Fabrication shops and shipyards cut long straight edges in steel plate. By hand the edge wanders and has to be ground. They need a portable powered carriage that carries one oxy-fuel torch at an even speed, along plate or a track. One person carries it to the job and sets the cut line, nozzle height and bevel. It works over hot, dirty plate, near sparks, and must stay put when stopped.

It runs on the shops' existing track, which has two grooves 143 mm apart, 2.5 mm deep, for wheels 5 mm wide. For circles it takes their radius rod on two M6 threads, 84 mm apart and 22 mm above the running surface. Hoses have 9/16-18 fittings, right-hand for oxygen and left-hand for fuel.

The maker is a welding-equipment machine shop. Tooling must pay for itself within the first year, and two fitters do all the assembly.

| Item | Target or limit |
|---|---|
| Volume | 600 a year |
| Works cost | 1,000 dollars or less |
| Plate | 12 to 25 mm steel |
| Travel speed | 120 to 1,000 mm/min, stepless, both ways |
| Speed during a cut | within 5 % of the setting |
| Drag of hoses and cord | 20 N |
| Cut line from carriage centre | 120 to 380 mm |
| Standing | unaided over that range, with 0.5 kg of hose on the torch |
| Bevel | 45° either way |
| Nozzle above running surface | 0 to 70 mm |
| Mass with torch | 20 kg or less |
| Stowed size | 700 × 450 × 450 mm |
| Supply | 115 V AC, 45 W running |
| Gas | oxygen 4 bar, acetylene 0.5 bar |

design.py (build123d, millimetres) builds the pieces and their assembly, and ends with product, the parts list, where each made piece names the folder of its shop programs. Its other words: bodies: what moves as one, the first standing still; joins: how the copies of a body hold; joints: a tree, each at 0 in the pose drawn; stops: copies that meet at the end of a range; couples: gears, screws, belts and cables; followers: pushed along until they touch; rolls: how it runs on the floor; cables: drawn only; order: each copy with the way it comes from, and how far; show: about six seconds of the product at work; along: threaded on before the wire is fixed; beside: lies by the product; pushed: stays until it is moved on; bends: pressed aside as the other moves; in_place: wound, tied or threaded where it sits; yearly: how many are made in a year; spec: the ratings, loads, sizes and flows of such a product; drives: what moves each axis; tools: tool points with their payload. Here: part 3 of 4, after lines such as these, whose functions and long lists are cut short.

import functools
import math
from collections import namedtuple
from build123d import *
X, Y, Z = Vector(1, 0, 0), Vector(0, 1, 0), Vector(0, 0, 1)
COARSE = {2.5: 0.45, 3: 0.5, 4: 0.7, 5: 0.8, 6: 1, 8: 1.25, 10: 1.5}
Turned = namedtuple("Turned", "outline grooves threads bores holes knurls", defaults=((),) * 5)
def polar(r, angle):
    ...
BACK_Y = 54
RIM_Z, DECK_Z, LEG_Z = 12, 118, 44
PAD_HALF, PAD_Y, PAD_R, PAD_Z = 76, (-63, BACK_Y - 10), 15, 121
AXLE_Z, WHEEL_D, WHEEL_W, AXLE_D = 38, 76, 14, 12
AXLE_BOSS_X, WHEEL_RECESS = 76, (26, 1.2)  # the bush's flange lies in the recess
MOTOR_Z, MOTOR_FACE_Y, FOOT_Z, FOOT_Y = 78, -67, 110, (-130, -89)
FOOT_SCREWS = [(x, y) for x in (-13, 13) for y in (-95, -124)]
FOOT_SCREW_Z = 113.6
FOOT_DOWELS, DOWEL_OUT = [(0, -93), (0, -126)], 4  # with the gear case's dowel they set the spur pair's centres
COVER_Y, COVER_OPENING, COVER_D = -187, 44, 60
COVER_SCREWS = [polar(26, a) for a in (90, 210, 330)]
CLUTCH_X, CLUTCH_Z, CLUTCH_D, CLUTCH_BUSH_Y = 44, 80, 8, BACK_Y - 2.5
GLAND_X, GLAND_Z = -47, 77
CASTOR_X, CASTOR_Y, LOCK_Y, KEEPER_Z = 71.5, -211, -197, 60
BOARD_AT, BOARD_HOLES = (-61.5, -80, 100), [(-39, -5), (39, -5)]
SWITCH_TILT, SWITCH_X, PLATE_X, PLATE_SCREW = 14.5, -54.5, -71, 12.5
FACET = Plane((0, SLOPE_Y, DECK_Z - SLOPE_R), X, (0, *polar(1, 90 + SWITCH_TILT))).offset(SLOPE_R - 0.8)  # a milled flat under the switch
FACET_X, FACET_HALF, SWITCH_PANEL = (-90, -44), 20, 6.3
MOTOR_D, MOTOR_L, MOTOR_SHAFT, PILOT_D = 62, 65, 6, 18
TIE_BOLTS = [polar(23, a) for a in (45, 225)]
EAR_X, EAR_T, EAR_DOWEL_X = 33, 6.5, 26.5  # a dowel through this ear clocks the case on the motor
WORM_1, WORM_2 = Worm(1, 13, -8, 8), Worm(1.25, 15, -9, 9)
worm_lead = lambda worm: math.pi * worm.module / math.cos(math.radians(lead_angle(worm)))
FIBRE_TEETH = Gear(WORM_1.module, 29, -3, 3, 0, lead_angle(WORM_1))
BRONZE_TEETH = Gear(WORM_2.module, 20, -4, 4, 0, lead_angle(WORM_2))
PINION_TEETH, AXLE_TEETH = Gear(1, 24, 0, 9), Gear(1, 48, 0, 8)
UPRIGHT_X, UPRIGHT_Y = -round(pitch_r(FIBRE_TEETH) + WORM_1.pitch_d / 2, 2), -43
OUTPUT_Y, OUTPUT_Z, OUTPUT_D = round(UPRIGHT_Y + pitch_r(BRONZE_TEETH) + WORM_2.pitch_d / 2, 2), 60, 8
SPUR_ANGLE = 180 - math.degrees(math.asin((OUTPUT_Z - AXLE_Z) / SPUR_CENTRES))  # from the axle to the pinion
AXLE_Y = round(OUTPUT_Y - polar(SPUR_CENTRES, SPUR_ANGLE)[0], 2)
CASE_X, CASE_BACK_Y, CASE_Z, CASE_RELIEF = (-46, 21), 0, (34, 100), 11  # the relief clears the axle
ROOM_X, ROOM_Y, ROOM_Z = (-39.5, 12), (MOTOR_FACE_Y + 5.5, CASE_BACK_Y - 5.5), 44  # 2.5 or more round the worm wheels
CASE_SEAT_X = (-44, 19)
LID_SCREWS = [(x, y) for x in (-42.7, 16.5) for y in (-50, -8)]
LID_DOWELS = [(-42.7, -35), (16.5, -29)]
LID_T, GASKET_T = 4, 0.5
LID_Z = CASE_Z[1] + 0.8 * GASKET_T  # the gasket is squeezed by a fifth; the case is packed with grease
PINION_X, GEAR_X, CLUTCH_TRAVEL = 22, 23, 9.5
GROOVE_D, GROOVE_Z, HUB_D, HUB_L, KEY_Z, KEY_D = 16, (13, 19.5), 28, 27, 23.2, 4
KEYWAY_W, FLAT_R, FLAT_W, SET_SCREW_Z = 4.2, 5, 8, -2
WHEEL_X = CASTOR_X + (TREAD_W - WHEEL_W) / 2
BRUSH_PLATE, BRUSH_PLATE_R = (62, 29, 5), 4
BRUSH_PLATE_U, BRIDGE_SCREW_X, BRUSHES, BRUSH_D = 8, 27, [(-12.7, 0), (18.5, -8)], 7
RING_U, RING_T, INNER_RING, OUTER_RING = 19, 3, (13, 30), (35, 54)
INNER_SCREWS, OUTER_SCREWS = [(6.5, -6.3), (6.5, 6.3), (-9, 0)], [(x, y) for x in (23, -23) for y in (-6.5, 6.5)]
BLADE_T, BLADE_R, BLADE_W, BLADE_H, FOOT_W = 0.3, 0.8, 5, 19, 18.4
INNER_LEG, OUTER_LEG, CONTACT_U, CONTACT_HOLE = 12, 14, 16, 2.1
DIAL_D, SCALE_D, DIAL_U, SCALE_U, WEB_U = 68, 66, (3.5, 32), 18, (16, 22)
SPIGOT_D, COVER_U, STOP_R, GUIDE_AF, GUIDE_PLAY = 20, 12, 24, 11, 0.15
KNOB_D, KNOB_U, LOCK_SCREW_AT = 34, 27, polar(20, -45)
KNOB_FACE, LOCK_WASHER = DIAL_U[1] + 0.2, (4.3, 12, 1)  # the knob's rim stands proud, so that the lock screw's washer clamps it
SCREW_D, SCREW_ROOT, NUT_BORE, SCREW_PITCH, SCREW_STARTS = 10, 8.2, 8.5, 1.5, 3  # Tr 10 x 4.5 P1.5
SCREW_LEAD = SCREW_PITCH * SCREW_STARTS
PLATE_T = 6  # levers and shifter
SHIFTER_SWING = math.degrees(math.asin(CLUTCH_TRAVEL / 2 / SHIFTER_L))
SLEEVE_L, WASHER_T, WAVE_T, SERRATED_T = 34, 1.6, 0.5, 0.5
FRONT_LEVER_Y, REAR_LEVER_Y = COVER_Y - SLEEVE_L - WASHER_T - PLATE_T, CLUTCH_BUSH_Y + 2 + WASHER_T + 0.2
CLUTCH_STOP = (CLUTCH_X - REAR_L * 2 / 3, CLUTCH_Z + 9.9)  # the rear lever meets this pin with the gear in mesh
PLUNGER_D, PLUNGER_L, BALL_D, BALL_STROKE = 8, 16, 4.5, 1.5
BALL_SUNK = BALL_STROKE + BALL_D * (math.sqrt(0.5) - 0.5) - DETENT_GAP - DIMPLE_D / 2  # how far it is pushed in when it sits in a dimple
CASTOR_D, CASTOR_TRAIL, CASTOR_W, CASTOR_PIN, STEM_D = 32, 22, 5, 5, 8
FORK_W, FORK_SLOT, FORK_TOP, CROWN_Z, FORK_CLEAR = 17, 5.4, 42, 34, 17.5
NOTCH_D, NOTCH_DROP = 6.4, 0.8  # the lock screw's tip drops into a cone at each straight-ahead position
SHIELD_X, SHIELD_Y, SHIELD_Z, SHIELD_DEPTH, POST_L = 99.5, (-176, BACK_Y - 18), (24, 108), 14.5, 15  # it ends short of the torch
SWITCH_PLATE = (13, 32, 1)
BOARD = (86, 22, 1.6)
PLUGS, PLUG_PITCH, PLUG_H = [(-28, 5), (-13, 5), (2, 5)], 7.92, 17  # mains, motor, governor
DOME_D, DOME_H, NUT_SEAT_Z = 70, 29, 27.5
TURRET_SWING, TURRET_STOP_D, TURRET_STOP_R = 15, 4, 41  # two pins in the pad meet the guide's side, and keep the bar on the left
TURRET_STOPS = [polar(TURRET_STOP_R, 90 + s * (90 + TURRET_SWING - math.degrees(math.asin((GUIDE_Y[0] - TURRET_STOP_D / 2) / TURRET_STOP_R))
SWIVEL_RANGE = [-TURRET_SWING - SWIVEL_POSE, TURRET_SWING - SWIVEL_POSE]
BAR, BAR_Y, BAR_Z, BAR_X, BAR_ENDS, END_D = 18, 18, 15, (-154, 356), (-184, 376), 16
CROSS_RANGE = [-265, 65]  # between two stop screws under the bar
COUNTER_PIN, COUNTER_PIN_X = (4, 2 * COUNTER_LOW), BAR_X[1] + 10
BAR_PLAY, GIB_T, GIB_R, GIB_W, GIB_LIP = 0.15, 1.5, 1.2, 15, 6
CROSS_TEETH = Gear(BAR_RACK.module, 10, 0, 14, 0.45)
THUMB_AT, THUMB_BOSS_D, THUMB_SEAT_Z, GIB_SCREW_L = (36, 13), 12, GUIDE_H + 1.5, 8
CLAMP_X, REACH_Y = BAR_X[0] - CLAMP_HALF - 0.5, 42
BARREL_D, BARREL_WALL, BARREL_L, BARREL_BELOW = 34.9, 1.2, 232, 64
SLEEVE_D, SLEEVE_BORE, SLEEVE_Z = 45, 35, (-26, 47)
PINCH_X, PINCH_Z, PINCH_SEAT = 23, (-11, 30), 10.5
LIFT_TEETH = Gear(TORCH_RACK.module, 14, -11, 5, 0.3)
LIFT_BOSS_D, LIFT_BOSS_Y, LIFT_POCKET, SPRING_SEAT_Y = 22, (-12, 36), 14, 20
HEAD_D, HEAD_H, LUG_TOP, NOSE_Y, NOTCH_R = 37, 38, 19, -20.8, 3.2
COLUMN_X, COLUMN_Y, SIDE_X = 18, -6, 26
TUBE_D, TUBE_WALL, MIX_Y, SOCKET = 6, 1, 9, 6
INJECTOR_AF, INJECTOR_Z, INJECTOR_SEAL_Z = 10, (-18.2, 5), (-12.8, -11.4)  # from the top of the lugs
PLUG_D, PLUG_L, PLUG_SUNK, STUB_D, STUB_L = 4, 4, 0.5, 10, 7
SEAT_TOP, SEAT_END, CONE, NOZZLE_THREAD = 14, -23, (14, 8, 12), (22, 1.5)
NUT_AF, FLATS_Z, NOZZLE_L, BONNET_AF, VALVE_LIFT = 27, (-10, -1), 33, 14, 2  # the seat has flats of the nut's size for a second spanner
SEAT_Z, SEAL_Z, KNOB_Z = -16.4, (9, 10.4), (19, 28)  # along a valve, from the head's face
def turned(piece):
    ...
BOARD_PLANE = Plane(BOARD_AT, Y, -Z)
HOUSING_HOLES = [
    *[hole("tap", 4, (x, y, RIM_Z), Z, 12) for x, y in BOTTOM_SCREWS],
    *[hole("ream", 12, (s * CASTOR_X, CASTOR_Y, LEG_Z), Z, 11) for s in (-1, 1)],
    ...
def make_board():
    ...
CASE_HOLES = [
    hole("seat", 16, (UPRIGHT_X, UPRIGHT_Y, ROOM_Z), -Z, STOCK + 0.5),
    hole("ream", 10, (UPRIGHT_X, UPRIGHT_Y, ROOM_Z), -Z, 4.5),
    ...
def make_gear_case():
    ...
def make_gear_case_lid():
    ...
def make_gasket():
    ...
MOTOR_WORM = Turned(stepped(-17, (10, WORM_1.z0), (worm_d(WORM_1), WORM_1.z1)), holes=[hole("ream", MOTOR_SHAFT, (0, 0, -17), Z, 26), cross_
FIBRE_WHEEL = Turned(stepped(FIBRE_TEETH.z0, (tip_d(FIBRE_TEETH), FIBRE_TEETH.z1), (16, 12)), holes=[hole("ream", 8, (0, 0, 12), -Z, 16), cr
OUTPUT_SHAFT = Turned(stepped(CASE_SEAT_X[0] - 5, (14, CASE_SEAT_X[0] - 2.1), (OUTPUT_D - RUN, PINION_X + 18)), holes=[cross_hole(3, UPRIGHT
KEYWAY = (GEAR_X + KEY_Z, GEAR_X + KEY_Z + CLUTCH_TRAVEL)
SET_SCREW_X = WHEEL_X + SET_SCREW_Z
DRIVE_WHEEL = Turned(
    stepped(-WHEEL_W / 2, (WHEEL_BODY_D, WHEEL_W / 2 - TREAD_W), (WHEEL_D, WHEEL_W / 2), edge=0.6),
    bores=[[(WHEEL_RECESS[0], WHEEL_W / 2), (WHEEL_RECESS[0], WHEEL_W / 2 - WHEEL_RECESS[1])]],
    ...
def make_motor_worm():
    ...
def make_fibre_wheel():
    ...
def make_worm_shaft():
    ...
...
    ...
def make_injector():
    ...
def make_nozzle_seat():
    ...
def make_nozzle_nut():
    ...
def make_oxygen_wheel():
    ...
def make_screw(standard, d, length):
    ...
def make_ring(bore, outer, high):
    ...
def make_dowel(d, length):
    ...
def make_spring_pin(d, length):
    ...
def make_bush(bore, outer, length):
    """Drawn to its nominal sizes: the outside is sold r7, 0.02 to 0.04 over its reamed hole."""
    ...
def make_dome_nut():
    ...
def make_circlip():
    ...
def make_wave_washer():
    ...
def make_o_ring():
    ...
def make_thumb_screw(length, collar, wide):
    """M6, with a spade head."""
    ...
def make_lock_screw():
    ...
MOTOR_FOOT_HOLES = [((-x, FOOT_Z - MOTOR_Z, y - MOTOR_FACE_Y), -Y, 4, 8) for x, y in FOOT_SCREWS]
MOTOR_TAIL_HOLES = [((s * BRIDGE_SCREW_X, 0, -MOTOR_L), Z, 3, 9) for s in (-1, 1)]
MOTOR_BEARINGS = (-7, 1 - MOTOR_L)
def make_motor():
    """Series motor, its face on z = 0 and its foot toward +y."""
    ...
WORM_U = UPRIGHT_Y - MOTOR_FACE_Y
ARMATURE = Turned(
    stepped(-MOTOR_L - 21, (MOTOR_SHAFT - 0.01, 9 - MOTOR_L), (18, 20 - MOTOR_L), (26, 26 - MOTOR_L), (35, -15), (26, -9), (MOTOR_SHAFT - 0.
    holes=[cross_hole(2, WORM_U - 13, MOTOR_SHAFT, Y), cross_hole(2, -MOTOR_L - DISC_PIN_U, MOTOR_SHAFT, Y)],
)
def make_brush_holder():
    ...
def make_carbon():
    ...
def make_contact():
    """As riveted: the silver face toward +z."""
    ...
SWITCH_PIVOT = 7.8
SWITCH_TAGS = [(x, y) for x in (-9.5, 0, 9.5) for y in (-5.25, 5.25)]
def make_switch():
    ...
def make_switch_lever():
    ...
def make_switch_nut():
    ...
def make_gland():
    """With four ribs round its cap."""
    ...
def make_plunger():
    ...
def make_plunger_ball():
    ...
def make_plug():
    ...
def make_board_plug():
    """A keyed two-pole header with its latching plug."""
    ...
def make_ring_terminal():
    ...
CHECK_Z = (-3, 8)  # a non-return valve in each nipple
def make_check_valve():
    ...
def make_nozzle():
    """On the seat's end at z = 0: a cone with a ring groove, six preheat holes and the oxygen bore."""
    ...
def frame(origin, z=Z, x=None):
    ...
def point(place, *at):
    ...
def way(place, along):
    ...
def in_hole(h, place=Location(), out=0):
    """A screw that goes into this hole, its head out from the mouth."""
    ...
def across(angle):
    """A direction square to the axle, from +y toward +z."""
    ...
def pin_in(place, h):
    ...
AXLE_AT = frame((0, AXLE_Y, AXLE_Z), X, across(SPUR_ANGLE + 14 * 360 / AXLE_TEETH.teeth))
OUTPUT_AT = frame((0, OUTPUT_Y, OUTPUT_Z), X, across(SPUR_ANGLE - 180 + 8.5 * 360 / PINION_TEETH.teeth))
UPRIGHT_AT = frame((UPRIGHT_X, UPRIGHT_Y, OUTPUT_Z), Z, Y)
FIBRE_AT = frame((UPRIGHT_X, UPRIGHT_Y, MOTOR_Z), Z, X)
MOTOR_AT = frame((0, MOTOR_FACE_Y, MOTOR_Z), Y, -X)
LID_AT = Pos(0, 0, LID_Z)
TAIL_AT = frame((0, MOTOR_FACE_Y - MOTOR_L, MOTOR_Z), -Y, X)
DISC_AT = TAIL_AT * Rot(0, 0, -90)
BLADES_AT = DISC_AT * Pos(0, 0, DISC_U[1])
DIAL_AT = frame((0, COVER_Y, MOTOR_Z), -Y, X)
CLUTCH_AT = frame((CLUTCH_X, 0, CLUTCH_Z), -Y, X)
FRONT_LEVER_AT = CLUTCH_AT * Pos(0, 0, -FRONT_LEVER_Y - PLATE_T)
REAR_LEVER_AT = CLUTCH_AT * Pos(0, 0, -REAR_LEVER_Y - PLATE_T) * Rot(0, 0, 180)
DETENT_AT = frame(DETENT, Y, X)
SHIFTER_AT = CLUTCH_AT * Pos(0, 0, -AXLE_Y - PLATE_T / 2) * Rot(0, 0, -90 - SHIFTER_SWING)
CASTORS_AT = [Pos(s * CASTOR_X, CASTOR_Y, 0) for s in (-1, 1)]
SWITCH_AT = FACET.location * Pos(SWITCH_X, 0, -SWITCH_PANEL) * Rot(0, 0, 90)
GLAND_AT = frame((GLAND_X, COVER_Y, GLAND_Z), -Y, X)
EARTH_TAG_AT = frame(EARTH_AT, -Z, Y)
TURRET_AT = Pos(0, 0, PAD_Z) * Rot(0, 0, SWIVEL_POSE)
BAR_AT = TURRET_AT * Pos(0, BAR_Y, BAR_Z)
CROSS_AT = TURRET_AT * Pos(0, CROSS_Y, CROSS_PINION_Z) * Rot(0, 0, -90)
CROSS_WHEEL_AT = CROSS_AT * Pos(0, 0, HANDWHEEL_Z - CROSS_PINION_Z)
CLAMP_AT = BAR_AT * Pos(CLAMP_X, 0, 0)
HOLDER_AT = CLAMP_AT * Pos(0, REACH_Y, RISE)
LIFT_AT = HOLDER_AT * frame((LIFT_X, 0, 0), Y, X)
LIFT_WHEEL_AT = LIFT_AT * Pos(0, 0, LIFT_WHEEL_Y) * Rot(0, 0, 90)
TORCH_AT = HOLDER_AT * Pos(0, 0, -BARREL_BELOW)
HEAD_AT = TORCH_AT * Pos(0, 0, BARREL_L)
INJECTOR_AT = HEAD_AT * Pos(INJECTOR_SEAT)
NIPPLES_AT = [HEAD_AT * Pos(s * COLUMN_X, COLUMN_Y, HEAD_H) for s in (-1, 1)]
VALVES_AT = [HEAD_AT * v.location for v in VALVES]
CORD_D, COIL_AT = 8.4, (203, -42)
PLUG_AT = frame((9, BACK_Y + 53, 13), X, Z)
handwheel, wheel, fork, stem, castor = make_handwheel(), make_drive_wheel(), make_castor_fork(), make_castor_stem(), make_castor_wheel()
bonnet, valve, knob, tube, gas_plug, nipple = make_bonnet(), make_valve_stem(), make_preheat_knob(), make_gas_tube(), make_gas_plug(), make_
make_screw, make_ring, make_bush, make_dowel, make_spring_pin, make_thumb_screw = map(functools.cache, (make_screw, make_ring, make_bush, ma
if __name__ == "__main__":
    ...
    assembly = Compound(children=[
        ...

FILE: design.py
        *[FACET.location * Pos(PLATE_X, s * PLATE_SCREW, SWITCH_PLATE[2]) * make_screw("ISO7045", 3, 6) for s in (-1, 1)],  # Plate screw
        SWITCH_AT * make_switch(),  # Reversing switch-1
        SWITCH_AT * make_switch_lever(),  # Switch lever-1
        SWITCH_AT * Pos(0, 0, SWITCH_PANEL) * make_switch_nut(),  # Switch nut-1
        GLAND_AT * make_gland(),  # Cord gland-1
        PLUG_AT * make_plug(),  # Mains plug-1
        BOARD_PLANE.location * make_board(),  # Fuse board-1
        *[BOARD_PLANE.location * Pos(x, y, BOARD[2]) * make_board_plug() for x, y in PLUGS],  # Board plug
        *[BOARD_PLANE.location * Pos(x, y, BOARD[2]) * make_screw("ISO7045", 3, 6) for x, y in BOARD_HOLES],  # Board screw
        EARTH_TAG_AT * make_ring_terminal(),  # Earth terminal-1
        EARTH_TAG_AT * Pos(0, 0, 0.75) * make_ring(4.3, 8, SERRATED_T),  # Serrated washer-5
        EARTH_TAG_AT * Pos(0, 0, 0.75 + SERRATED_T) * make_screw("ISO7045", 4, 8),  # Earth screw-1
        MOTOR_AT * make_motor(),  # Motor-1
        MOTOR_AT * turned(ARMATURE),  # Armature-1
        *[MOTOR_AT * Pos(0, 0, z) * make_ring(MOTOR_SHAFT, 19, 6) for z in MOTOR_BEARINGS],  # Motor bearing
        *[Pos(x, y, FOOT_SCREW_Z) * make_screw("ISO4762", 4, 10) for x, y in FOOT_SCREWS],  # Foot screw
        *[TAIL_AT * Pos(x, y, -6) * make_screw("ISO4762", 4, MOTOR_L) for x, y in TIE_BOLTS],  # Tie bolt
        *[Pos(x, y, FOOT_Z + DOWEL_OUT - 10) * make_dowel(3, 10) for x, y in FOOT_DOWELS],  # Motor dowel
        frame((EAR_DOWEL_X, MOTOR_FACE_Y - DOWEL_OUT, MOTOR_Z), Y) * make_dowel(3, 10),  # Motor dowel-3
        Location() * make_gear_case(),  # Gear case-1
        Pos(0, 0, CASE_Z[1]) * make_gasket(),  # Gasket-1
        LID_AT * make_gear_case_lid(),  # Gear case lid-1
        *[LID_AT * Pos(x, y, LID_T) * make_screw("ISO7045", 3, 10) for x, y in LID_SCREWS],  # Lid screw
        *[Pos(x, y, LID_Z + LID_T - 10) * make_dowel(3, 10) for x, y in LID_DOWELS],  # Lid dowel
        Pos(UPRIGHT_X, UPRIGHT_Y, ROOM_Z) * make_bush(6, 10, 6),  # Worm bush-1
        LID_AT * frame((UPRIGHT_X, UPRIGHT_Y, 0), -Z) * make_bush(6, 10, 6),  # Worm bush-2
        *[frame((x, OUTPUT_Y, OUTPUT_Z), X * s) * make_bush(8, 12, 8) for x, s in zip(CASE_SEAT_X, (-1, 1))],  # Output bush
        MOTOR_AT * Pos(0, 0, WORM_U) * make_motor_worm(),  # Motor worm-1
        pin_in(MOTOR_AT * Pos(0, 0, WORM_U), MOTOR_WORM.holes[1]) * make_spring_pin(2, 10),  # Motor pin-1
        UPRIGHT_AT * make_worm_shaft(),  # Worm shaft-1
        FIBRE_AT * make_fibre_wheel(),  # Fibre wheel-1
        pin_in(FIBRE_AT, FIBRE_WHEEL.holes[1]) * make_spring_pin(2.5, 16),  # Fibre wheel pin-1
        OUTPUT_AT * make_output_shaft(),  # Output shaft-1
        OUTPUT_AT * Pos(0, 0, UPRIGHT_X) * make_bronze_wheel(),  # Bronze wheel-1
        OUTPUT_AT * Pos(0, 0, PINION_X) * make_pinion(),  # Pinion-1
        *[pin_in(OUTPUT_AT, h) * make_spring_pin(3, 16) for h in OUTPUT_SHAFT.holes],  # Hub pin
        AXLE_AT * make_axle(),  # Axle-1
        AXLE_AT * Pos(0, 0, GEAR_X) * make_axle_gear(),  # Axle gear-1
        AXLE_AT * frame((-HUB_D / 2, 0, KEYWAY[0]), X) * make_dowel(KEY_D, HUB_D),  # Key pin-1
        *[AXLE_AT * frame((0, 0, s * WHEEL_X), Z * s, X) * wheel for s in (-1, 1)],  # Drive wheel
        *[AXLE_AT * frame((FLAT_R + 10, 0, s * SET_SCREW_X), X) * make_screw("ISO4026", 6, 10) for s in (-1, 1)],  # Wheel screw
        *[frame((s * AXLE_BOSS_X, AXLE_Y, AXLE_Z), X * -s) * make_bush(12, 18, 12) for s in (-1, 1)],  # Axle bush
        *[TAIL_AT * Pos(s * BRIDGE_SCREW_X, 0, 0) * make_ring(3.2, 6, BRUSH_PLATE_U) for s in (-1, 1)],  # Spacer
        TAIL_AT * Pos(0, 0, BRUSH_PLATE_U) * make_brush_plate(),  # Brush plate-1
        *[TAIL_AT * Pos(s * BRIDGE_SCREW_X, 0, BRUSH_PLATE_U + BRUSH_PLATE[2]) * make_screw("ISO7045", 3, 20) for s in (-1, 1)],  # Brush plate screw
        *[TAIL_AT * Pos(x, y, 0) * make_brush_holder() for x, y in BRUSHES],  # Brush holder
        *[TAIL_AT * Pos(x, y, 0) * make_carbon() for x, y in BRUSHES],  # Carbon brush
        DISC_AT * make_governor_disc(),  # Governor disc-1
        pin_in(DISC_AT, GOVERNOR_DISC.holes[1]) * make_spring_pin(2, 10),  # Motor pin-2
        DISC_AT * Pos(0, 0, RING_U) * make_inner_slip_ring(),  # Inner slip ring-1
        DISC_AT * Pos(0, 0, RING_U) * make_outer_slip_ring(),  # Outer slip ring-1
        BLADES_AT * make_inner_blade(),  # Inner blade-1
        BLADES_AT * make_outer_blade(),  # Outer blade-1
        BLADES_AT * make_balance_weight(),  # Balance weight-1
        BLADES_AT * frame((INNER_LEG, 0, CONTACT_U), X) * make_contact(),  # Contact-1
        BLADES_AT * frame((OUTER_LEG, 0, CONTACT_U), -X) * make_contact(),  # Contact-2
        *[BLADES_AT * Pos(x, y, BLADE_T * (y != 0)) * make_screw("ISO7045", 2.5, 8) for x, y in INNER_SCREWS + OUTER_SCREWS],  # Ring screw
        DIAL_AT * make_governor_cover(),  # Governor cover-1
        *[DIAL_AT * Pos(x, y, 6) * make_screw("ISO4762", 3, 12) for x, y in COVER_SCREWS],  # Cover screw
        DIAL_AT * Pos(0, -STOP_R, COVER_U - 2) * make_spring_pin(3, 10),  # Stop pin-1
        DIAL_AT * Pos(0, STOP_R, WEB_U[0] + 2) * make_spring_pin(3, 10),  # Stop pin-2
        DIAL_AT * make_dial(),  # Dial-1
        DIAL_AT * Pos(0, 0, WEB_U[1]) * make_wave_washer(),  # Wave washer-1
        DIAL_AT * Pos(0, 0, CLIP_U) * make_circlip(),  # Circlip-1
        DIAL_AT * make_dial_knob(),  # Dial knob-1
        DIAL_AT * Pos(*LOCK_SCREW_AT, KNOB_FACE) * make_ring(*LOCK_WASHER),  # Dial lock washer-1
        DIAL_AT * Pos(*LOCK_SCREW_AT, KNOB_FACE + LOCK_WASHER[2]) * make_screw("ISO7045", 4, 8),  # Dial lock screw-1
        DIAL_AT * make_lead_screw(),  # Lead screw-1
        DIAL_AT * make_fibre_tip(),  # Fibre tip-1
        CLUTCH_AT * make_clutch_shaft(),  # Clutch shaft-1
        CLUTCH_AT * Pos(0, 0, -COVER_Y) * make_clutch_sleeve(),  # Clutch sleeve-1
        frame((CLUTCH_X, CLUTCH_BUSH_Y, CLUTCH_Z), Y) * make_bush(8, 12, 12),  # Clutch bush-1
        *[frame((CLUTCH_X, y, CLUTCH_Z), Y) * make_ring(8.4, 16, WASHER_T) for y in (FRONT_LEVER_Y + PLATE_T, CLUTCH_BUSH_Y + 2)],  # Thrust washer
        DETENT_AT * make_plunger(),  # Detent plunger-1
        DETENT_AT * Pos(0, 0, -BALL_SUNK) * make_plunger_ball(),  # Detent ball-1
        FRONT_LEVER_AT * make_clutch_lever(),  # Clutch lever-1
        REAR_LEVER_AT * make_rear_lever(),  # Rear lever-1
        frame((CLUTCH_STOP[0], REAR_LEVER_Y - 2, CLUTCH_STOP[1]), Y, X) * make_spring_pin(4, 16),  # Clutch stop-1
        SHIFTER_AT * make_shifter(),  # Shifter-1
        *[pin_in(CLUTCH_AT, h) * make_spring_pin(2.5, 12) for h in CLUTCH_SHAFT.holes],  # Clutch pin
        *[place * frame((0, 0, LEG_Z), -Z) * make_bush(8, 12, 12) for place in CASTORS_AT],  # Castor bush
        *[place * fork for place in CASTORS_AT],  # Castor fork
        *[place * stem for place in CASTORS_AT],  # Castor stem
        *[place * frame(CASTOR_AXLE, X) * castor for place in CASTORS_AT],  # Castor wheel
        *[place * frame(CASTOR_AXLE - X * 8, X) * make_dowel(CASTOR_PIN, 16) for place in CASTORS_AT],  # Castor pin
        *[place * frame((0, -9, KEEPER_Z), -Y) * make_screw("ISO4026", 4, 6) for place in CASTORS_AT],  # Keeper screw
        Pos(-CASTOR_X, LOCK_Y, FORK_TOP + 61) * make_lock_screw(),  # Castor lock screw-1
        Pos(0, 0, PAD_Z) * make_turret_stud(),  # Turret stud-1
        *[Pos(x, y, PAD_Z) * make_spring_pin(TURRET_STOP_D, 16) for x, y in TURRET_STOPS],  # Turret stop
        TURRET_AT * make_turret(),  # Turret-1
        Pos(0, 0, PAD_Z + NUT_SEAT_Z) * make_ring(8.4, 16, WASHER_T),  # Turret washer-1
        Pos(0, 0, PAD_Z + NUT_SEAT_Z + WASHER_T) * make_ring(8.4, 16, WAVE_T),  # Spring washer-1
        Pos(0, 0, PAD_Z + NUT_SEAT_Z + WASHER_T + WAVE_T) * make_dome_nut(),  # Turret nut-1
        BAR_AT * Pos(0, 0, BAR / 2) * make_gib(),  # Gib-1
        TURRET_AT * Pos(*THUMB_AT, BAR_Z + BAR / 2 + GIB_T + GIB_SCREW_L) * Rot(0, 0, 78) * make_thumb_screw(GIB_SCREW_L, 7, 24),  # Gib screw-1
        CROSS_AT * make_cross_pinion(),  # Cross pinion-1
        *[place * handwheel for place in (CROSS_WHEEL_AT, LIFT_WHEEL_AT)],  # Handwheel
        *[pin_in(place, HANDWHEEL.holes[1]) * make_spring_pin(3, 16) for place in (CROSS_WHEEL_AT, LIFT_WHEEL_AT)],  # Hub pin
        BAR_AT * frame((0, 0, 0), X, -Z) * make_crossbar(),  # Crossbar-1
        *[BAR_AT * frame((x, 0, -BAR / 2), -Z) * make_screw("ISO4762", 4, 6) for x in BAR_STOPS],  # Bar stop
        BAR_AT * make_counterweight(),  # Counterweight-1
        BAR_AT * Pos(COUNTER_PIN_X, 0, 0) * make_spring_pin(*COUNTER_PIN),  # Counterweight pin-1
        CLAMP_AT * make_angle_clamp(),  # Angle clamp-1
        CLAMP_AT * frame(CLAMP_HOLES[2].at, -Y, X) * make_thumb_screw(20, 12, 28),  # Thumb screw-1
        CLAMP_AT * frame(CLAMP_HOLES[5].at, -X, Y) * make_thumb_screw(20, 12, 28),  # Thumb screw-2
        HOLDER_AT * make_torch_holder(),  # Torch holder-1
        *[HOLDER_AT * frame((PINCH_X, -PINCH_SEAT, z), -Y) * make_screw("ISO4762", 4, 20) for z in PINCH_Z],  # Pinch screw
        LIFT_AT * make_lift_pinion(),  # Lift pinion-1
        LIFT_AT * Pos(0, 0, SPRING_SEAT_Y) * make_brake_spring(),  # Brake spring-1
        TORCH_AT * make_barrel(),  # Barrel-1
        HOLDER_AT * make_torch_rack(),  # Torch rack-1
        *[in_hole(h, HOLDER_AT) * make_screw("ISO10642", 3, 12) for h in RACK_HOLES[::2]],  # Rack screw
        HEAD_AT * make_torch_head(),  # Torch head-1
        *[in_hole(h, HEAD_AT, -PLUG_SUNK) * gas_plug for h in PORTS],  # Gas plug
        in_hole(INJECTOR_BORE, INJECTOR_AT, -PLUG_SUNK) * gas_plug,  # Gas plug-5
        INJECTOR_AT * make_injector(),  # Injector-1
        INJECTOR_AT * Pos(0, 0, sum(INJECTOR_SEAL_Z) / 2) * make_o_ring(),  # Injector seal-1
        NIPPLES_AT[0] * nipple,  # Oxygen nipple-1
        NIPPLES_AT[1] * nipple,  # Fuel nipple-1
        *[place * make_check_valve() for place in NIPPLES_AT],  # Non-return valve
        *[place * bonnet for place in VALVES_AT],  # Bonnet
        *[place * valve for place in VALVES_AT],  # Valve stem
        *[place * Pos(0, 0, sum(SEAL_Z) / 2) * make_o_ring() for place in VALVES_AT],  # Stem seal
        *[place * knob for place in VALVES_AT[:2]],  # Preheat knob
        VALVES_AT[2] * make_oxygen_wheel(),  # Oxygen wheel-1
        *[TORCH_AT * Pos(0, y, TUBE_Z[0]) * tube for y in (0, MIX_Y)],  # Gas tube
        TORCH_AT * make_nozzle_seat(),  # Nozzle seat-1
        TORCH_AT * Pos(0, 0, SEAT_END) * make_nozzle(),  # Nozzle-1
        TORCH_AT * make_nozzle_nut(),  # Nozzle nut-1
    ])


# ================================================================ the product
GREEN, DARK, BRASS = "#587058 paint", "#2f3a30 paint", "brass"
FREE_CUTTING, C45, IRON, ALLOY, CUT_BRASS = "free-cutting steel 11SMnPb30", "steel C45", "cast iron", "aluminium 6061-T6", "brass C360"
MOTOR = "series-wound motor 115 V 25 W 5600 rpm, shaft at both ends, dowelled foot and face, with a self-holding thermal cut-out of 120 C on its field"
PLUNGER = "ball plunger M8 x 16, slot, steel, 15 to 30 N"
SWITCH = "toggle switch with a short bat of 9.5 mm, double pole, centre off, M12 bush, 10 A 250 V"
BRUSH = "sprung carbon brush 4 mm in its brass holder, 1 A"


def thread(male, d, pitch, start, end):
    return {"male": male, "d": d, "pitch": pitch, "from": list(start), "to": list(end)}


def threads_of(piece):
    holes, turned_threads = (piece.holes, piece.threads) if isinstance(piece, Turned) else (piece, ())
    return [thread(True, d, p, (0, 0, a), (0, 0, b)) for d, p, a, b in turned_threads] + [thread(False, h.d, h.pitch, h.at, h.at + h.along * h.depth) for h in holes if h.kind == "tap"]


def made(name, material, finish, threaded=None, **more):
    return {name: {"folder": name.lower().replace(" ", "_"), "material": material, "finish": finish, **({"threads": threads_of(threaded)} if threaded else {}), **more}}


def bought(name, what, material=None, finish=None, grams=None, **more):
    return {name: {"bought": what, **{k: v for k, v in dict(material=material, finish=finish, grams=grams).items() if v}, **more}}


def bush(name, bore, outer, length, grams):
    return bought(name, f"flanged sintered bush {bore} x {outer} x {length}, flange {2 * outer - bore} x {(outer - bore) // 2}", "sintered bronze SINT-A50, oil-soaked", "bronze", grams)


def spring_pin(name, size, grams):
    return bought(name, f"slotted spring pin ISO 8752 {size}, heavy duty", "spring steel", "oiled spring steel", grams, flexible=True)


def m6(length):
    return [thread(True, 6, 1, (0, 0, -length), (0, 0, 0))]


def copies(name, *numbers):
    return [f"{name}-{n}" for n in numbers or (1,)]


def put(what, along, travel, place=Location(), **more):
    return {"put": [what] if isinstance(what, str) else what, "from": way(place, along), "travel": travel, **more}


def start(what):
    return {"put": [what] if isinstance(what, str) else what}


def group(name, *steps):
    return {"group": name, "steps": list(steps)}


def joint(name, kind, on, moves, place, along=Z, at=(0, 0, 0), **more):
    return {"name": name, "type": kind, "on": on, "moves": moves, "at": point(place, *at), "axis": way(place, along), **more}


def cable(d, finish, *through):
    return {"d": d, "finish": finish, "through": [["frame", [round(v, 2) for v in Vector(at)], [round(v, 3) for v in Vector(along).normalized()]] for at, along in through]}


def coil():
    turns = [(76, 0, -4, 4.2), (66, 3, -8, 4.2), (54, -6, 2, 4.2), (71, 2, 4, 12), (60, -8, -3, 12)]
    return [(Vector(COIL_AT[0] + x, COIL_AT[1] + y, z) + Vector(polar(r, a)), polar(1, a - 90)) for r, x, y, z in turns for a in (180, 90, 0, -90)]


def flow(gas, bar, valve, side, r, bore):
    """From a hose nipple, through one valve, to a hole of the nozzle at r from its axis."""
    mouths = {"in": point(HEAD_AT, side * COLUMN_X, COLUMN_Y, HEAD_H + 12), "out": point(TORCH_AT, r, 0, SEAT_END - NOZZLE_L + 2)}
    return {"of": gas, "bar": bar, **mouths, "open": {valve: 360 * VALVE_LIFT}, "shut": {valve: 0}, "bore": bore}


def board_pin(plug, pole):
    return BOARD_PLANE.from_local_coords((PLUGS[plug][0] + (pole - 1.5) * PLUG_PITCH, PLUGS[plug][1], BOARD[2] + PLUG_H))

def switch_tag(k):
    return point(SWITCH_AT, *SWITCH_TAGS[k], -28)


def motor_lead(y, z):
    return -math.sqrt((MOTOR_D / 2) ** 2 - (z - MOTOR_Z) ** 2), y, z


def brush_tag(k):
    return point(TAIL_AT * Pos(*BRUSHES[k], 0), 0, -8, 5.3)


SWITCH_UP = Vector(way(SWITCH_AT, Z))
CORD_END = Vector(GLAND_X, COVER_Y + 14, GLAND_Z)  # the sheath reaches on past the gland
DIAL_TURN = 180 - 2 * math.degrees(math.asin(1.5 / STOP_R))
BALL_RANGE = [round(-BALL_SUNK, 3), round(BALL_STROKE - BALL_SUNK, 3)]
TILT_RANGE, BEVEL_RANGE = [-108, 120], [-128, 64]  # the clamps turn all round; these end just before the torch meets the plate or the handwheel
LIFT_RANGE = [SLEEVE_Z[1] + BARREL_BELOW - BARREL_L, 48]  # from the head on the sleeve to the pinion on the rack's uncut end; upright, the nozzle meets the plate at -41
RING_SCREWS = copies("Ring screw", *range(1, 8))
LOCKED = {
    "Housing-1": [*copies("Keeper screw", 1, 2), "Detent plunger-1"],
    "Motor-1": [*copies("Foot screw", 1, 2, 3, 4), *copies("Brush plate screw", 1, 2)],
    "Gear case-1": copies("Tie bolt", 1, 2),
    "Inner slip ring-1": RING_SCREWS[:3],
    "Outer slip ring-1": RING_SCREWS[3:],
    "Drive wheel-1": ["Wheel screw-1"],
    "Drive wheel-2": ["Wheel screw-2"],
    "Crossbar-1": copies("Bar stop", 1, 2),
    "Torch holder-1": copies("Pinch screw", 1, 2),
}
CASTORS, GASES = ("left castor", "right castor"), ("preheat oxygen", "fuel", "cutting oxygen")

product = {
    "name": "Track torch cutting carriage",
    "yearly": 600,
    "pieces": {
        **made("Housing", IRON, GREEN, HOUSING_HOLES),
        **made("Bottom cover", "steel DC01", GREEN),
        **made("Heat barrier", "silicone", "#8a4a38 rubber"),
        **made("Heat shield", "steel DC01", "#5c6248 paint"),
        **made("Switch plate", "stainless steel 304", "#8f8c82 stainless steel"),
        **made("Fuse board", "FR4", "green"),
        **made("Gear case", IRON, "dark grey paint", CASE_HOLES),
        **made("Gear case lid", "mild steel S235", "zinc steel"),
        **made("Gasket", "rubber NBR", "black rubber"),
        **made("Motor worm", C45, "steel"),
        **made("Fibre wheel", "phenolic laminate", "#7a4a26 plastic"),
        **made("Worm shaft", C45, "steel"),
        **made("Bronze wheel", "phosphor bronze", "bronze"),
        **made("Output shaft", C45, "steel"),
        **made("Pinion", C45, "steel"),
        **made("Axle gear", C45, "steel"),
        **made("Axle", C45, "steel"),
        **made("Drive wheel", C45, "blackened steel", DRIVE_WHEEL),
        **made("Brush plate", "phenolic laminate", "#7a4a26 plastic"),
        **made("Governor disc", "phenolic laminate", "#7a4a26 plastic"),
        **made("Inner slip ring", "copper", "copper"),
        **made("Outer slip ring", "copper", "copper"),
        **made("Inner blade", "phosphor bronze", "bronze", flexible=True),
        **made("Outer blade", "phosphor bronze", "bronze", flexible=True),
        **made("Balance weight", "phosphor bronze", "bronze"),
        **made("Governor cover", ALLOY, "aluminium"),
        **made("Dial", ALLOY, "#77787c anodised aluminium", DIAL),
        **made("Dial knob", CUT_BRASS, "#6a4c36 brass"),
        **made("Lead screw", FREE_CUTTING, "steel"),
        **made("Fibre tip", "phenolic laminate", "#7a4a26 plastic"),
        **made("Clutch shaft", C45, "blackened steel"),
        **made("Clutch sleeve", IRON, GREEN),
        **made("Clutch lever", "mild steel S235", "blackened steel"),
        **made("Rear lever", "mild steel S235", "blackened steel"),
        **made("Shifter", "mild steel S235", "blackened steel"),
        **made("Castor fork", "mild steel S235", "#3c4a3c paint"),
        **made("Castor stem", FREE_CUTTING, "steel"),
        **made("Castor wheel", C45, "zinc steel"),
        **made("Turret stud", C45, "blackened steel", TURRET_STUD),
        **made("Turret", IRON, "#56664a paint", TURRET_HOLES),
        **made("Gib", "brass C260", BRASS),
        **made("Cross pinion", C45, "blackened steel"),
        **made("Handwheel", ALLOY, "#7d7f7d anodised aluminium"),
        **made("Crossbar", C45, "#55534c blackened steel", CROSSBAR),
        **made("Counterweight", "mild steel S235", DARK),
        **made("Angle clamp", IRON, DARK, CLAMP_HOLES),
        **made("Torch holder", "aluminium A356", DARK, HOLDER_HOLES),  # light, for it hangs far outside the wheels
        **made("Lift pinion", C45, "blackened steel"),
        **made("Brake spring", "spring steel", "steel"),
        **made("Barrel", "brass C260", "#86754f brass"),
        **made("Torch rack", CUT_BRASS, "#4a4630 brass"),
        **made("Torch head", CUT_BRASS, "#5a5436 brass", HEAD_HOLES),
        **made("Injector", CUT_BRASS, "#5a5436 brass", INJECTOR),
        **made("Gas plug", CUT_BRASS, "#5a5436 brass"),
        **made("Gas tube", "brass C260", BRASS),
        **made("Nozzle seat", CUT_BRASS, "#5a5436 brass", NOZZLE_SEAT),
        **made("Nozzle nut", CUT_BRASS, "#5a5436 brass", threads=[thread(False, *NOZZLE_THREAD, (0, 0, SEAT_END), (0, 0, SEAT_END + 10))]),
        **made("Bonnet", CUT_BRASS, "#5a5436 brass", BONNET),
        **made("Valve stem", "stainless steel 303", "stainless steel", VALVE_STEM),
        **made("Preheat knob", CUT_BRASS, "#7d7040 brass"),
        **made("Oxygen wheel", CUT_BRASS, "#94785a brass"),
        **bought("Motor", MOTOR, "steel", "black paint", 950, threads=[thread(False, d, COARSE[d], at, Vector(at) + along * depth) for at, along, d, depth in MOTOR_FOOT_HOLES + MOTOR_TAIL_HOLES]),
        **bought("Armature", MOTOR, "steel", "copper", 300),
        **bought("Motor bearing", MOTOR, "steel", "steel", 8),
        **bought("Brush holder", BRUSH, "brass", BRASS, 3),
        **bought("Carbon brush", BRUSH, "carbon graphite", "black", 0.3),
        **bought("Contact", "silver contact rivet 4 x 1, 10 A, as riveted", "copper", "silver", 0.16),
        **bought("Reversing switch", SWITCH, "thermoset plastic", "black plastic", 24, threads=[thread(True, 12, 1, (0, 0, 0.5), (0, 0, 12))]),
        **bought("Switch lever", SWITCH, "brass", "chrome", 5.5),
        **bought("Switch nut", "panel nut M12 x 1 with collar", "brass", "nickel plated", 2, threads=[thread(False, 12, 1, (0, 0, 0), (0, 0, 3.3))]),
        **bought("Cord gland", "brass cable gland M16 x 1.5, cable 5 to 9 mm, IP68", "brass", "#8f8c82 nickel plated", 26, threads=[thread(True, 16, 1.5, (0, 0, 0), (0, 0, -6))]),
        **bought("Mains plug", "moulded mains plug NEMA 5-15P on a three-core rubber cord, 16 AWG, 125 V 13 A", "pvc", "black plastic", 27),
        **bought("Board plug", "keyed header and latching plug JST VH, 2 poles at 7.92 mm, 250 V 10 A", "PA6 V0", "white plastic", 2),
        **bought("Earth terminal", "ring terminal for an M4 stud, crimped on 16 AWG wire", "copper", "tinned", 0.7),
        **bought("Nozzle", "oxy-fuel cutting nozzle, size 4, for 12 to 25 mm steel", "copper", "copper", 38),
        **bought("Oxygen nipple", "braze-in hose nipple 9/16-18 right hand, stub 10, tapped M6 x 0.75", "brass", "#4a4630 brass", 15, threads=[thread(False, 6, 0.75, (0, 0, 10), (0, 0, CHECK_Z[0]))]),
        **bought("Fuel nipple", "braze-in hose nipple 9/16-18 left hand, stub 10, tapped M6 x 0.75", "brass", "#4a4630 brass", 15, threads=[thread(False, 6, 0.75, (0, 0, 10), (0, 0, CHECK_Z[0]))]),
        **bought("Non-return valve", "screw-in non-return valve for a torch inlet, ISO 5175-2, M6 x 0.75, for oxygen and acetylene, opens at 0.02 bar", "brass", BRASS, 2, threads=[thread(True, 6, 0.75, (0, 0, CHECK_Z[1]), (0, 0, CHECK_Z[0]))]),
        **bought("Stem seal", "ORING 4.5x1", "rubber EPDM", "black rubber"),  # bears acetone and oxygen, as ISO 9539 asks
        **bought("Injector seal", "ORING 4.5x1", "rubber EPDM", "black rubber"),
        **bought("Detent plunger", PLUNGER, "mild steel", "blackened steel", 4.8, threads=[thread(True, PLUNGER_D, COARSE[PLUNGER_D], (0, 0, -PLUNGER_L), (0, 0, 0))]),
        **bought("Detent ball", PLUNGER, "hardened steel", "hardened steel", 0.37),
        **bush("Axle bush", 12, 18, 12, 15),
        **bush("Worm bush", 6, 10, 6, 3),
        **bush("Output bush", 8, 12, 8, 4.4),
        **bush("Clutch bush", 8, 12, 12, 6),
        **bush("Castor bush", 8, 12, 12, 6),
        **spring_pin("Motor pin", "2 x 10", 0.15),
        **spring_pin("Fibre wheel pin", "2.5 x 16", 0.4),
        **spring_pin("Clutch pin", "2.5 x 12", 0.3),
        **spring_pin("Hub pin", "3 x 16", 0.5),
        **spring_pin("Stop pin", "3 x 10", 0.3),
        **spring_pin("Clutch stop", "4 x 16", 1),
        **spring_pin("Turret stop", "4 x 16", 1),
        **spring_pin("Counterweight pin", "4 x 24", 1.5),
        **bought("Wave washer", "wave spring washer for bearing 6000, 25.6 x 21.4 x 0.3, 40 N", "spring steel", "bright steel", 0.4, flexible=True),
        **bought("Circlip", "shaft circlip DIN 471 20 x 1.2, groove 19 x 1.3", "spring steel", "blackened steel", 1.3, flexible=True),
        **bought("Serrated washer", "serrated lock washer DIN 6798 A, 4.3 x 8 x 0.5", "spring steel", "zinc steel", 0.14),  # cuts through the paint, and earths the bottom cover
        **bought("Spacer", "round spacer M3 x 8, bore 3.2, outside 6, nylon", "PA6", "white plastic", 0.2),
        **bought("Shield post", "brass hexagon pillar M6, 15 long, with a stud of 10", "brass", BRASS, 10.7, threads=m6(10) + [thread(False, 6, 1, (0, 0, POST_L), (0, 0, 3))]),
        **bought("Wing screw", "wing screw M6 x 10, DIN 316", "steel", "blackened steel", 13, threads=m6(10)),
        **bought("Gib screw", "spade-head thumb screw M6 x 8", "steel", "#77745f steel", 8, threads=m6(GIB_SCREW_L)),
        **bought("Thumb screw", "spade-head thumb screw M6 x 20, with shoulder", "steel", "blackened steel", 14, threads=m6(20)),
        **bought("Castor lock screw", "knurled thumb screw M6 x 60, low, head 24 x 5", "steel", "#77745f steel", 31, threads=m6(60)),
        **bought("Bottom screw", "ISO7045 M4x10"),
        **bought("Shield screw", "ISO7380 M6x10", finish="blackened steel"),
        **bought("Plate screw", "ISO7045 M3x6", finish="blackened steel"),
        **bought("Board screw", "ISO7045 M3x6"),
        **bought("Earth screw", "ISO7045 M4x8"),
        **bought("Foot screw", "ISO4762 M4x10", finish="#3c4a3c paint"),
        **bought("Tie bolt", "ISO4762 M4x65"),
        **bought("Bar stop", "ISO4762 M4x6", finish="blackened steel"),
        **bought("Lid screw", "ISO7045 M3x10"),
        **bought("Brush plate screw", "ISO7045 M3x20"),
        **bought("Ring screw", "ISO7045 M2.5x8"),
        **bought("Cover screw", "ISO4762 M3x12"),
        **bought("Dial lock screw", "ISO7045 M4x8", finish="blackened steel"),
        **bought("Dial lock washer", "large or penny washer ISO7093 M4, 12 x 1, zinc steel", "mild steel", "zinc steel", 0.77),
        **bought("Pinch screw", "ISO4762 M4x20"),
        **bought("Rack screw", "ISO10642 M3x12"),
        **bought("Wheel screw", "ISO4026 M6x10"),
        **bought("Keeper screw", "ISO4026 M4x6", finish="blackened steel"),
        **bought("Lid dowel", "ISO2338 3x10"),
        **bought("Motor dowel", "ISO2338 3x10"),
        **bought("Key pin", "ISO2338 4x28"),
        **bought("Castor pin", "ISO2338 5x16"),
        **bought("Thrust washer", "NYLON M8"),
        **bought("Turret washer", "ISO7089 M8", finish="blackened steel"),
        **bought("Spring washer", "DIN137 M8", finish="blackened steel"),
        **bought("Turret nut", "DIN1587 M8", finish="#5e4532 blackened steel"),
    },
    "bodies": {
        "frame": ["Housing-1"],
        "axle": ["Axle-1", *copies("Drive wheel", 1, 2), *copies("Wheel screw", 1, 2)],
        "sliding gear": ["Axle gear-1", "Key pin-1"],
        "output": ["Output shaft-1", "Bronze wheel-1", "Pinion-1", *copies("Hub pin", 1, 2)],
        "upright": ["Worm shaft-1", "Fibre wheel-1", "Fibre wheel pin-1"],
        "rotor": ["Armature-1", "Motor worm-1", *copies("Motor pin", 1, 2), "Governor disc-1", "Inner slip ring-1", "Outer slip ring-1", "Inner blade-1", "Outer blade-1", "Balance weight-1", *copies("Contact", 1, 2), *RING_SCREWS],
        "dial": ["Dial-1", "Dial knob-1", "Dial lock washer-1", "Dial lock screw-1", "Stop pin-2"],
        "governor tip": ["Lead screw-1", "Fibre tip-1"],
        "switch lever": ["Switch lever-1"],
        "clutch": ["Clutch shaft-1", "Shifter-1", "Clutch lever-1", "Rear lever-1", *copies("Clutch pin", 1, 2, 3)],
        "detent ball": ["Detent ball-1"],
        **{name: [f"Castor fork-{n}", f"Castor stem-{n}", f"Castor pin-{n}"] for n, name in enumerate(CASTORS, 1)},
        **{f"{name} wheel": [f"Castor wheel-{n}"] for n, name in enumerate(CASTORS, 1)},
        "castor lock": ["Castor lock screw-1"],
        "turret": ["Turret-1", "Gib-1", "Gib screw-1"],
        "cross handwheel": ["Cross pinion-1", "Handwheel-1", "Hub pin-3"],
        "crossbar": ["Crossbar-1", *copies("Bar stop", 1, 2), "Counterweight-1", "Counterweight pin-1"],
        "clamp": ["Angle clamp-1", *copies("Thumb screw", 1, 2)],
        "holder": ["Torch holder-1", *copies("Pinch screw", 1, 2), "Brake spring-1"],
        "lift handwheel": ["Lift pinion-1", "Handwheel-2", "Hub pin-4"],
        "torch": ["Barrel-1", "Torch rack-1", *copies("Rack screw", 1, 2), "Torch head-1", *copies("Gas plug", 1, 2, 3, 4, 5), "Injector-1", "Injector seal-1", "Oxygen nipple-1", "Fuel nipple-1",
                  *copies("Non-return valve", 1, 2), *copies("Bonnet", 1, 2, 3), *copies("Gas tube", 1, 2), "Nozzle seat-1", "Nozzle-1", "Nozzle nut-1"],
        **{f"{gas} valve": [f"Valve stem-{n}", f"Stem seal-{n}", f"Preheat knob-{n}" if n < 3 else "Oxygen wheel-1"] for n, gas in enumerate(GASES, 1)},
    },
    "joins": [
        *[[c, "Housing-1", "press"] for c in (*copies("Axle bush", 1, 2), *copies("Castor bush", 1, 2), "Clutch bush-1", "Clutch sleeve-1", "Clutch stop-1", "Turret stud-1", *copies("Turret stop", 1, 2))],
        *[[c, "Gear case-1", "press"] for c in ("Worm bush-1", *copies("Output bush", 1, 2), *copies("Lid dowel", 1, 2), "Motor dowel-3")],
        *[[c, "Motor-1", "press"] for c in copies("Motor dowel", 1, 2)],
        ["Worm bush-2", "Gear case lid-1", "press"],
        ["Heat barrier-1", "Bottom cover-1", "glue"],
        *[[screw, into, "glue"] for into, screws in LOCKED.items() for screw in screws],  # medium thread lock, which a key undoes
        *[[c, "Torch head-1", "glue"] for c in ("Injector-1", *copies("Bonnet", 1, 2, 3))],  # thread sealant that is approved for oxygen
        *[[c, "Fuse board-1", "solder"] for c in copies("Board plug", 1, 2, 3)],
        *[[c, "Brush plate-1", "glue"] for c in copies("Brush holder", 1, 2)],  # epoxy
        ["Fibre tip-1", "Lead screw-1", "glue"],  # epoxy
        ["Contact-1", "Inner blade-1", "stake"],
        ["Contact-2", "Outer blade-1", "stake"],
        *[[pin, hub, "press"] for pin, hub in (
            ("Motor pin-1", "Motor worm-1"), ("Motor pin-2", "Governor disc-1"), ("Fibre wheel pin-1", "Fibre wheel-1"), ("Hub pin-1", "Bronze wheel-1"), ("Hub pin-2", "Pinion-1"),
            ("Hub pin-3", "Handwheel-1"), ("Hub pin-4", "Handwheel-2"), ("Clutch pin-1", "Clutch lever-1"), ("Clutch pin-2", "Rear lever-1"), ("Clutch pin-3", "Shifter-1"),
            ("Key pin-1", "Axle gear-1"), ("Stop pin-1", "Governor cover-1"), ("Stop pin-2", "Dial-1"), ("Counterweight pin-1", "Counterweight-1"),
            ("Valve stem-1", "Preheat knob-1"), ("Valve stem-2", "Preheat knob-2"), ("Valve stem-3", "Oxygen wheel-1"),
        )],
        *[[f"Castor {part}-{n}", f"Castor fork-{n}", "press"] for part in ("stem", "pin") for n in (1, 2)],
        *[[c, end, "solder"] for c in (*copies("Gas tube", 1, 2), "Barrel-1") for end in ("Torch head-1", "Nozzle seat-1")],  # silver brazed by torch
        *[[c, "Torch head-1", "solder"] for c in (*copies("Gas plug", 1, 2, 3, 4), "Oxygen nipple-1", "Fuel nipple-1")],  # silver brazed by torch
        ["Gas plug-5", "Injector-1", "solder"],  # silver brazed by torch
    ],
    "joints": [
        joint("travel", "hinge", "frame", "axle", AXLE_AT),
        joint("gear slide", "slide", "axle", "sliding gear", AXLE_AT, range=[0, CLUTCH_TRAVEL]),
        joint("output", "hinge", "frame", "output", OUTPUT_AT),
        joint("upright", "hinge", "frame", "upright", UPRIGHT_AT),
        joint("rotor", "hinge", "frame", "rotor", MOTOR_AT),
        joint("speed dial", "hinge", "frame", "dial", DIAL_AT, range=[-DIAL_TURN, DIAL_TURN], holds_by=["Wave washer-1", "Dial-1"]),
        joint("governor tip", "slide", "frame", "governor tip", DIAL_AT, range=[-SCREW_LEAD / 2, SCREW_LEAD / 2]),
        joint("direction", "hinge", "frame", "switch lever", SWITCH_AT, Y, (0, 0, SWITCH_PIVOT), range=[-13, 13], holds_by=["Switch lever-1", "Reversing switch-1"]),
        joint("clutch", "hinge", "frame", "clutch", CLUTCH_AT, range=[0, 2 * SHIFTER_SWING + 0.5], holds_by=["Detent ball-1", "Rear lever-1"]),
        joint("detent", "slide", "frame", "detent ball", DETENT_AT, -Z, range=BALL_RANGE),
        *[joint(name, "hinge", "frame", name, place, at=(0, 0, LEG_Z)) for name, place in zip(CASTORS, CASTORS_AT)],
        *[joint(f"{name} wheel", "hinge", name, f"{name} wheel", place, X, CASTOR_AXLE) for name, place in zip(CASTORS, CASTORS_AT)],
        joint("castor lock", "screw", "frame", "castor lock", Pos(-CASTOR_X, LOCK_Y, LEG_Z), pitch=1, range=[-360 * (1 + NOTCH_DROP), 17 * 360], comes_out=True),
        # With its hoses and counterweight the carriage stands over the whole slide on the left.
        # Behind the axle it would tip with the bar far out, so two pins stop the turret.
        joint("swivel", "hinge", "frame", "turret", TURRET_AT, range=SWIVEL_RANGE, after={"cross slide": -100}, holds_by=["Turret washer-1", "Turret-1"]),
        joint("cross slide", "slide", "turret", "crossbar", BAR_AT, X, range=CROSS_RANGE, holds_by=["Gib-1", "Crossbar-1"]),
        joint("cross handwheel", "hinge", "turret", "cross handwheel", CROSS_AT),
        joint("tilt", "hinge", "crossbar", "clamp", CLAMP_AT, X, range=TILT_RANGE, holds_by=["Angle clamp-1", "Crossbar-1"]),
        joint("bevel", "hinge", "clamp", "holder", HOLDER_AT, Y, (0, -REACH_Y, 0), range=BEVEL_RANGE, after={"cross slide": -40}, holds_by=["Angle clamp-1", "Torch holder-1"]),  # past -45 the nozzle needs the bar run out to clear the housing
        joint("torch height", "slide", "holder", "torch", HOLDER_AT, range=LIFT_RANGE, after={"bevel": 55}, holds_by=["Torch holder-1", "Barrel-1"]),  # the brake spring holds 33 N, and the pinch screws are set for 25 more
        joint("lift handwheel", "hinge", "holder", "lift handwheel", LIFT_AT, holds_by=["Brake spring-1", "Handwheel-2"]),
        *[joint(gas, "screw", "torch", f"{gas} valve", place, pitch=1, range=[0, 360 * VALVE_LIFT]) for gas, place in zip(GASES, VALVES_AT)],
    ],
    "stops": [
        *[{"joint": "speed dial", "at": at, "between": ["Stop pin-2", "Stop pin-1"]} for at in (-DIAL_TURN, DIAL_TURN)],
        {"joint": "torch height", "at": LIFT_RANGE[0], "between": ["Torch head-1", "Torch holder-1"]},
        {"joint": "torch height", "at": LIFT_RANGE[1], "between": ["Torch rack-1", "Lift pinion-1"]},
        *[{"joint": "cross slide", "at": at, "between": [f"Bar stop-{n}", "Turret-1"]} for n, at in enumerate(CROSS_RANGE, 1)],
        *[{"joint": "swivel", "at": at, "between": [f"Turret stop-{n}", "Turret-1"]} for n, at in enumerate(SWIVEL_RANGE, 1)],
        {"joint": "clutch", "at": 0, "between": ["Rear lever-1", "Clutch stop-1"]},
        *[{"joint": "gear slide", "at": at, "between": ["Key pin-1", "Axle-1"]} for at in (0, CLUTCH_TRAVEL)],
        *[{"joint": gas, "at": at, "between": [f"Valve stem-{n}", stop]} for n, gas in enumerate(GASES, 1) for at, stop in ((0, "Torch head-1"), (360 * VALVE_LIFT, f"Bonnet-{n}"))],
    ],
    "couples": [
        {"follows": "output", "drive": "travel", "ratio": -AXLE_TEETH.teeth / PINION_TEETH.teeth, "between": ["Pinion-1", "Axle gear-1"]},  # the clutch slides this pair out of mesh
        {"follows": "upright", "drive": "output", "ratio": BRONZE_TEETH.teeth, "between": ["Worm shaft-1", "Bronze wheel-1"]},
        {"follows": "rotor", "drive": "upright", "ratio": -FIBRE_TEETH.teeth, "between": ["Motor worm-1", "Fibre wheel-1"]},
        {"follows": "governor tip", "drive": "speed dial", "ratio": -SCREW_LEAD / 360, "starts": SCREW_STARTS, "between": ["Lead screw-1", "Dial knob-1"]},
        {"follows": "cross handwheel", "drive": "cross slide", "ratio": 360 / (math.pi * CROSS_TEETH.module * CROSS_TEETH.teeth), "between": ["Cross pinion-1", "Crossbar-1"]},
        {"follows": "lift handwheel", "drive": "torch height", "ratio": -360 / (math.pi * LIFT_TEETH.module * LIFT_TEETH.teeth), "between": ["Lift pinion-1", "Torch rack-1"]},
    ],
    "followers": [
        {"joint": "gear slide", "between": ["Axle gear-1", "Shifter-1"], "pushed": True},
        {"joint": "detent", "between": ["Detent ball-1", "Rear lever-1"], "toward": -1},
    ],
    "bends": [["Inner blade-1", "Fibre tip-1"]],
    "rolls": {"along": [0, 1, 0], "wheels": [*[["travel", c] for c in copies("Drive wheel", 1, 2)], *[[f"{name} wheel", f"Castor wheel-{n}"] for n, name in enumerate(CASTORS, 1)]], "driven_by": "travel"},
    "drives": [{"joint": "travel", "by": ["Motor-1", "Armature-1"], "rated": 1.5, "peak": 4, "speed": 28.7}],
    "tools": [{"on": "Nozzle-1", "at": point(TORCH_AT, 0, 0, SEAT_END - NOZZLE_L), "payload_kg": 0.5}],  # the hoses that hang on the torch
    # One rail: 115 V AC from the plug, 0.4 A running and 1.5 A at the start, behind the 2 A slow fuse on the board.
    # The fuse clears short circuits; a stalled motor is switched off by the cut-out on its field, which stays open until the supply is off.
    # Live: plug 1, fuse, plug 2, switch, armature, switch, field, cut-out, plug 2, plug 3, brushes and governor contacts, neutral.
    # The switch's middle position stops the motor. The board's resistor and capacitor bridge the contacts. Earth is screwed to the casting.
    "cables": [
        cable(CORD_D, "black rubber", (CORD_END, -Y), ((GLAND_X, -210, GLAND_Z), -Y), ((-36, -243, 46), (0.5, -0.3, -1)), ((14, -264, 6), (1, -0.6, -0.25)), ((72, -287, 4.2), X), ((158, -222, 4.2), Y), ((131, -125, 4.2), (-0.3, 1, 0)),
              *coil(), ((122, -62, 21), (-0.3, 1, 0)), ((104, 5, 10), (-0.1, 1, -0.1)), ((100, BACK_Y + 12, 6), Y), (point(PLUG_AT, 0, 0, 46), -X)),
        cable(2, "black plastic", (CORD_END + Z * 2, Y), ((-44, -150, 66), (0, 1, -0.7)), ((-47, -128, 60), Y), (board_pin(0, 1), Z)),
        cable(2, "white plastic", (CORD_END - X * 2, Y), ((-49, -150, 62), (0, 1, -0.8)), ((-51, -125, 55), Y), (board_pin(0, 2), Z)),
        cable(2, "green plastic", (CORD_END + X * 2, Y), ((-41, -149, 71), Y), ((-39, -140, 79.5), Z), (point(EARTH_TAG_AT, 17, 0, 1.6), -Y)),
        cable(2, "red plastic", (board_pin(1, 1), -Z), ((-60, -120, 64), -Y), (switch_tag(3), SWITCH_UP)),
        cable(2, "blue plastic", (switch_tag(2), -SWITCH_UP), ((-43, -118, 66), (0.6, 1, 0)), (motor_lead(-106, 68), X)),
        cable(2, "blue plastic", (motor_lead(-82, 66), -X), (board_pin(1, 2), Z)),
        cable(2, "yellow plastic", (switch_tag(4), -SWITCH_UP), ((-44, -112, 71), (0.6, 1, 0)), (motor_lead(-99, 72), X)),
        cable(2, "yellow plastic", (switch_tag(5), -SWITCH_UP), ((-44, -108, 62), (0.6, 1, 0)), (motor_lead(-92, 64), X)),
        cable(1.5, "yellow plastic", (switch_tag(0), -SWITCH_UP), (switch_tag(5), SWITCH_UP)),
        cable(1.5, "yellow plastic", (switch_tag(1), -SWITCH_UP), (switch_tag(4), SWITCH_UP)),
        cable(2, "brown plastic", (board_pin(2, 1), -Z), ((-46, -100, 48), -Y), ((-26, -133, 48), (1, -0.6, 0)), (brush_tag(0), Z)),
        cable(2, "brown plastic", (board_pin(2, 2), -Z), ((-46, -95, 42), -Y), ((-10, -128, 40), (1, -0.3, 0)), (brush_tag(1), Z)),
    ],
    "beside": ["Mains plug-1"],
    "order": [
        start("Housing-1"),
        *[put(f"Axle bush-{n}", X * s, 15) for n, s in ((1, 1), (2, -1))],
        put(copies("Castor bush", 1, 2), -Z, 15),
        put(["Clutch bush-1", "Clutch stop-1"], Y, 15),
        put("Clutch sleeve-1", -Y, 15),
        {"put": ["Detent plunger-1", "Detent ball-1"], "path": [[0, -25, 0], [0, 0, -90]]},
        put("Turret stud-1", -Z, 155),
        put(copies("Turret stop", 1, 2), Z, 15),
        put("Cord gland-1", -Y, 20),
        put(["Reversing switch-1", "Switch lever-1"], -Z, 130, SWITCH_AT),
        put("Switch nut-1", Z, 30, SWITCH_AT),
        put("Switch plate-1", Z, 10, SWITCH_AT),
        put(copies("Plate screw", 1, 2), Z, 15, SWITCH_AT),
        put("Earth terminal-1", -Z, 90),
        put("Serrated washer-5", -Z, 90),
        put("Earth screw-1", -Z, 90),
        group("motor", start(["Motor-1", "Armature-1", *copies("Motor bearing", 1, 2)]), put("Motor worm-1", Y, 30), put("Motor pin-1", Z, 20), put(copies("Motor dowel", 1, 2), Z, 10)),
        group("upright", start("Worm shaft-1"), put("Fibre wheel-1", Z, 35), put("Fibre wheel pin-1", X, 25)),
        group("lid", start("Gear case lid-1"), put("Worm bush-2", -Z, 10)),
        group("brush gear", start("Brush plate-1"), *[put([f"Brush holder-{n}", f"Carbon brush-{n}"], Y, 20) for n in (1, 2)]),
        group("inner blade", start("Inner blade-1"), put("Contact-1", X, 5, BLADES_AT)),
        group("outer blade", start("Outer blade-1"), put("Contact-2", -X, 5, BLADES_AT)),
        group("governor", start("Governor disc-1"), put(["Inner slip ring-1", "Outer slip ring-1"], Y, 15), put("@inner blade", -Y, 10), put("@outer blade", X, 15, BLADES_AT), put("Balance weight-1", -Y, 10), put(RING_SCREWS, -Y, 25)),
        group(
            "drive",
            start("Gear case-1"),
            put("Worm bush-1", Z, 65),
            *[put(f"Output bush-{n}", X * s, 12) for n, s in ((1, -1), (2, 1))],
            put(copies("Lid dowel", 1, 2), Z, 12),
            put("Bronze wheel-1", Z, 60),
            put("Output shaft-1", -X, 95),
            put("Hub pin-1", X, 55, OUTPUT_AT),
            put("Pinion-1", X, 25),
            put("Hub pin-2", X, 25, OUTPUT_AT),
            put("@upright", Z, 65, lead=worm_lead(WORM_2), at=point(UPRIGHT_AT, 0, 0, 0)),
            put("Gasket-1", Z, 10),
            put("@lid", Z, 12),
            put(copies("Lid screw", 1, 2, 3, 4), Z, 15),
            put("@motor", -Y, 35, lead=worm_lead(WORM_1), at=point(MOTOR_AT, 0, 0, 0)),
            put("Motor dowel-3", Y, 70),
            put(copies("Tie bolt", 1, 2), -Y, 75),
            put(copies("Spacer", 1, 2), -Y, 10),
            put("@brush gear", -Y, 25),
            put(copies("Brush plate screw", 1, 2), -Y, 25),
            put("@governor", -Y, 15),
            put("Motor pin-2", Z, 35),
        ),
        put("@drive", -Z, 115),
        put(copies("Foot screw", 1, 2, 3, 4), Z, 20),
        group("board", start("Fuse board-1"), put(copies("Board plug", 1, 2, 3), -Z, 10)),
        put("@board", -Z, 100),
        put(copies("Board screw", 1, 2), -Z, 100),
        put("Shifter-1", -Z, 90),
        put("Clutch shaft-1", -Y, 300),
        put("Thrust washer-1", -Y, 12),
        put("Clutch lever-1", -Y, 12),
        put("Clutch pin-1", Z, 20),
        put("Thrust washer-2", Y, 12),
        put("Rear lever-1", Y, 12),
        put("Clutch pin-2", Z, 20),
        put("Clutch pin-3", SHIFTER_PIN_WAY, 20, SHIFTER_AT),  # the levers and the detent now hold the shaft's hole in line
        {"put": ["Axle gear-1"], "path": [list(across(SPUR_ANGLE) * -4), [0, 0, -60]]},
        *[{"put": [f"Drive wheel-{n}"], "path": [[3 * s, 0, 0], [0, 0, -80]]} for n, s in ((1, 1), (2, -1))],
        put("Axle-1", -X, 175),
        put(["Key pin-1", *copies("Wheel screw", 1, 2)], X, 45, AXLE_AT),
        group("tip", start("Lead screw-1"), put("Fibre tip-1", Y, 10)),
        group("cover", start("Governor cover-1"), put("Stop pin-1", -Y, 10)),
        put("@cover", -Y, 15),
        put(copies("Cover screw", 1, 2, 3), -Y, 25),
        put("@tip", -Y, 30),
        group("dial", start("Dial-1"), put("Stop pin-2", Y, 20)),
        put("@dial", -Y, 40),
        put("Wave washer-1", -Y, 20),
        put("Circlip-1", -Y, 20),
        put("Dial knob-1", -Y, 15, lead=SCREW_LEAD, at=point(DIAL_AT, 0, 0, 0)),
        put("Dial lock washer-1", -Y, 10),
        put("Dial lock screw-1", -Y, 15),
        *[group(name, start(f"Castor fork-{n}"), put(f"Castor stem-{n}", Z, 12), put(f"Castor wheel-{n}", -SLOT_WAY, 35), put(f"Castor pin-{n}", X, 20)) for n, name in enumerate(CASTORS, 1)],
        *[put(f"@{name}", -Z, 30) for name in CASTORS],
        put(copies("Keeper screw", 1, 2), -Y, 12),
        put("Castor lock screw-1", Z, 65),
        group("bottom", start("Bottom cover-1"), put("Heat barrier-1", Z, 5)),
        put("@bottom", -Z, 40),
        put(copies("Serrated washer", 1, 2, 3, 4), -Z, 5),
        put(copies("Bottom screw", 1, 2, 3, 4), -Z, 15),
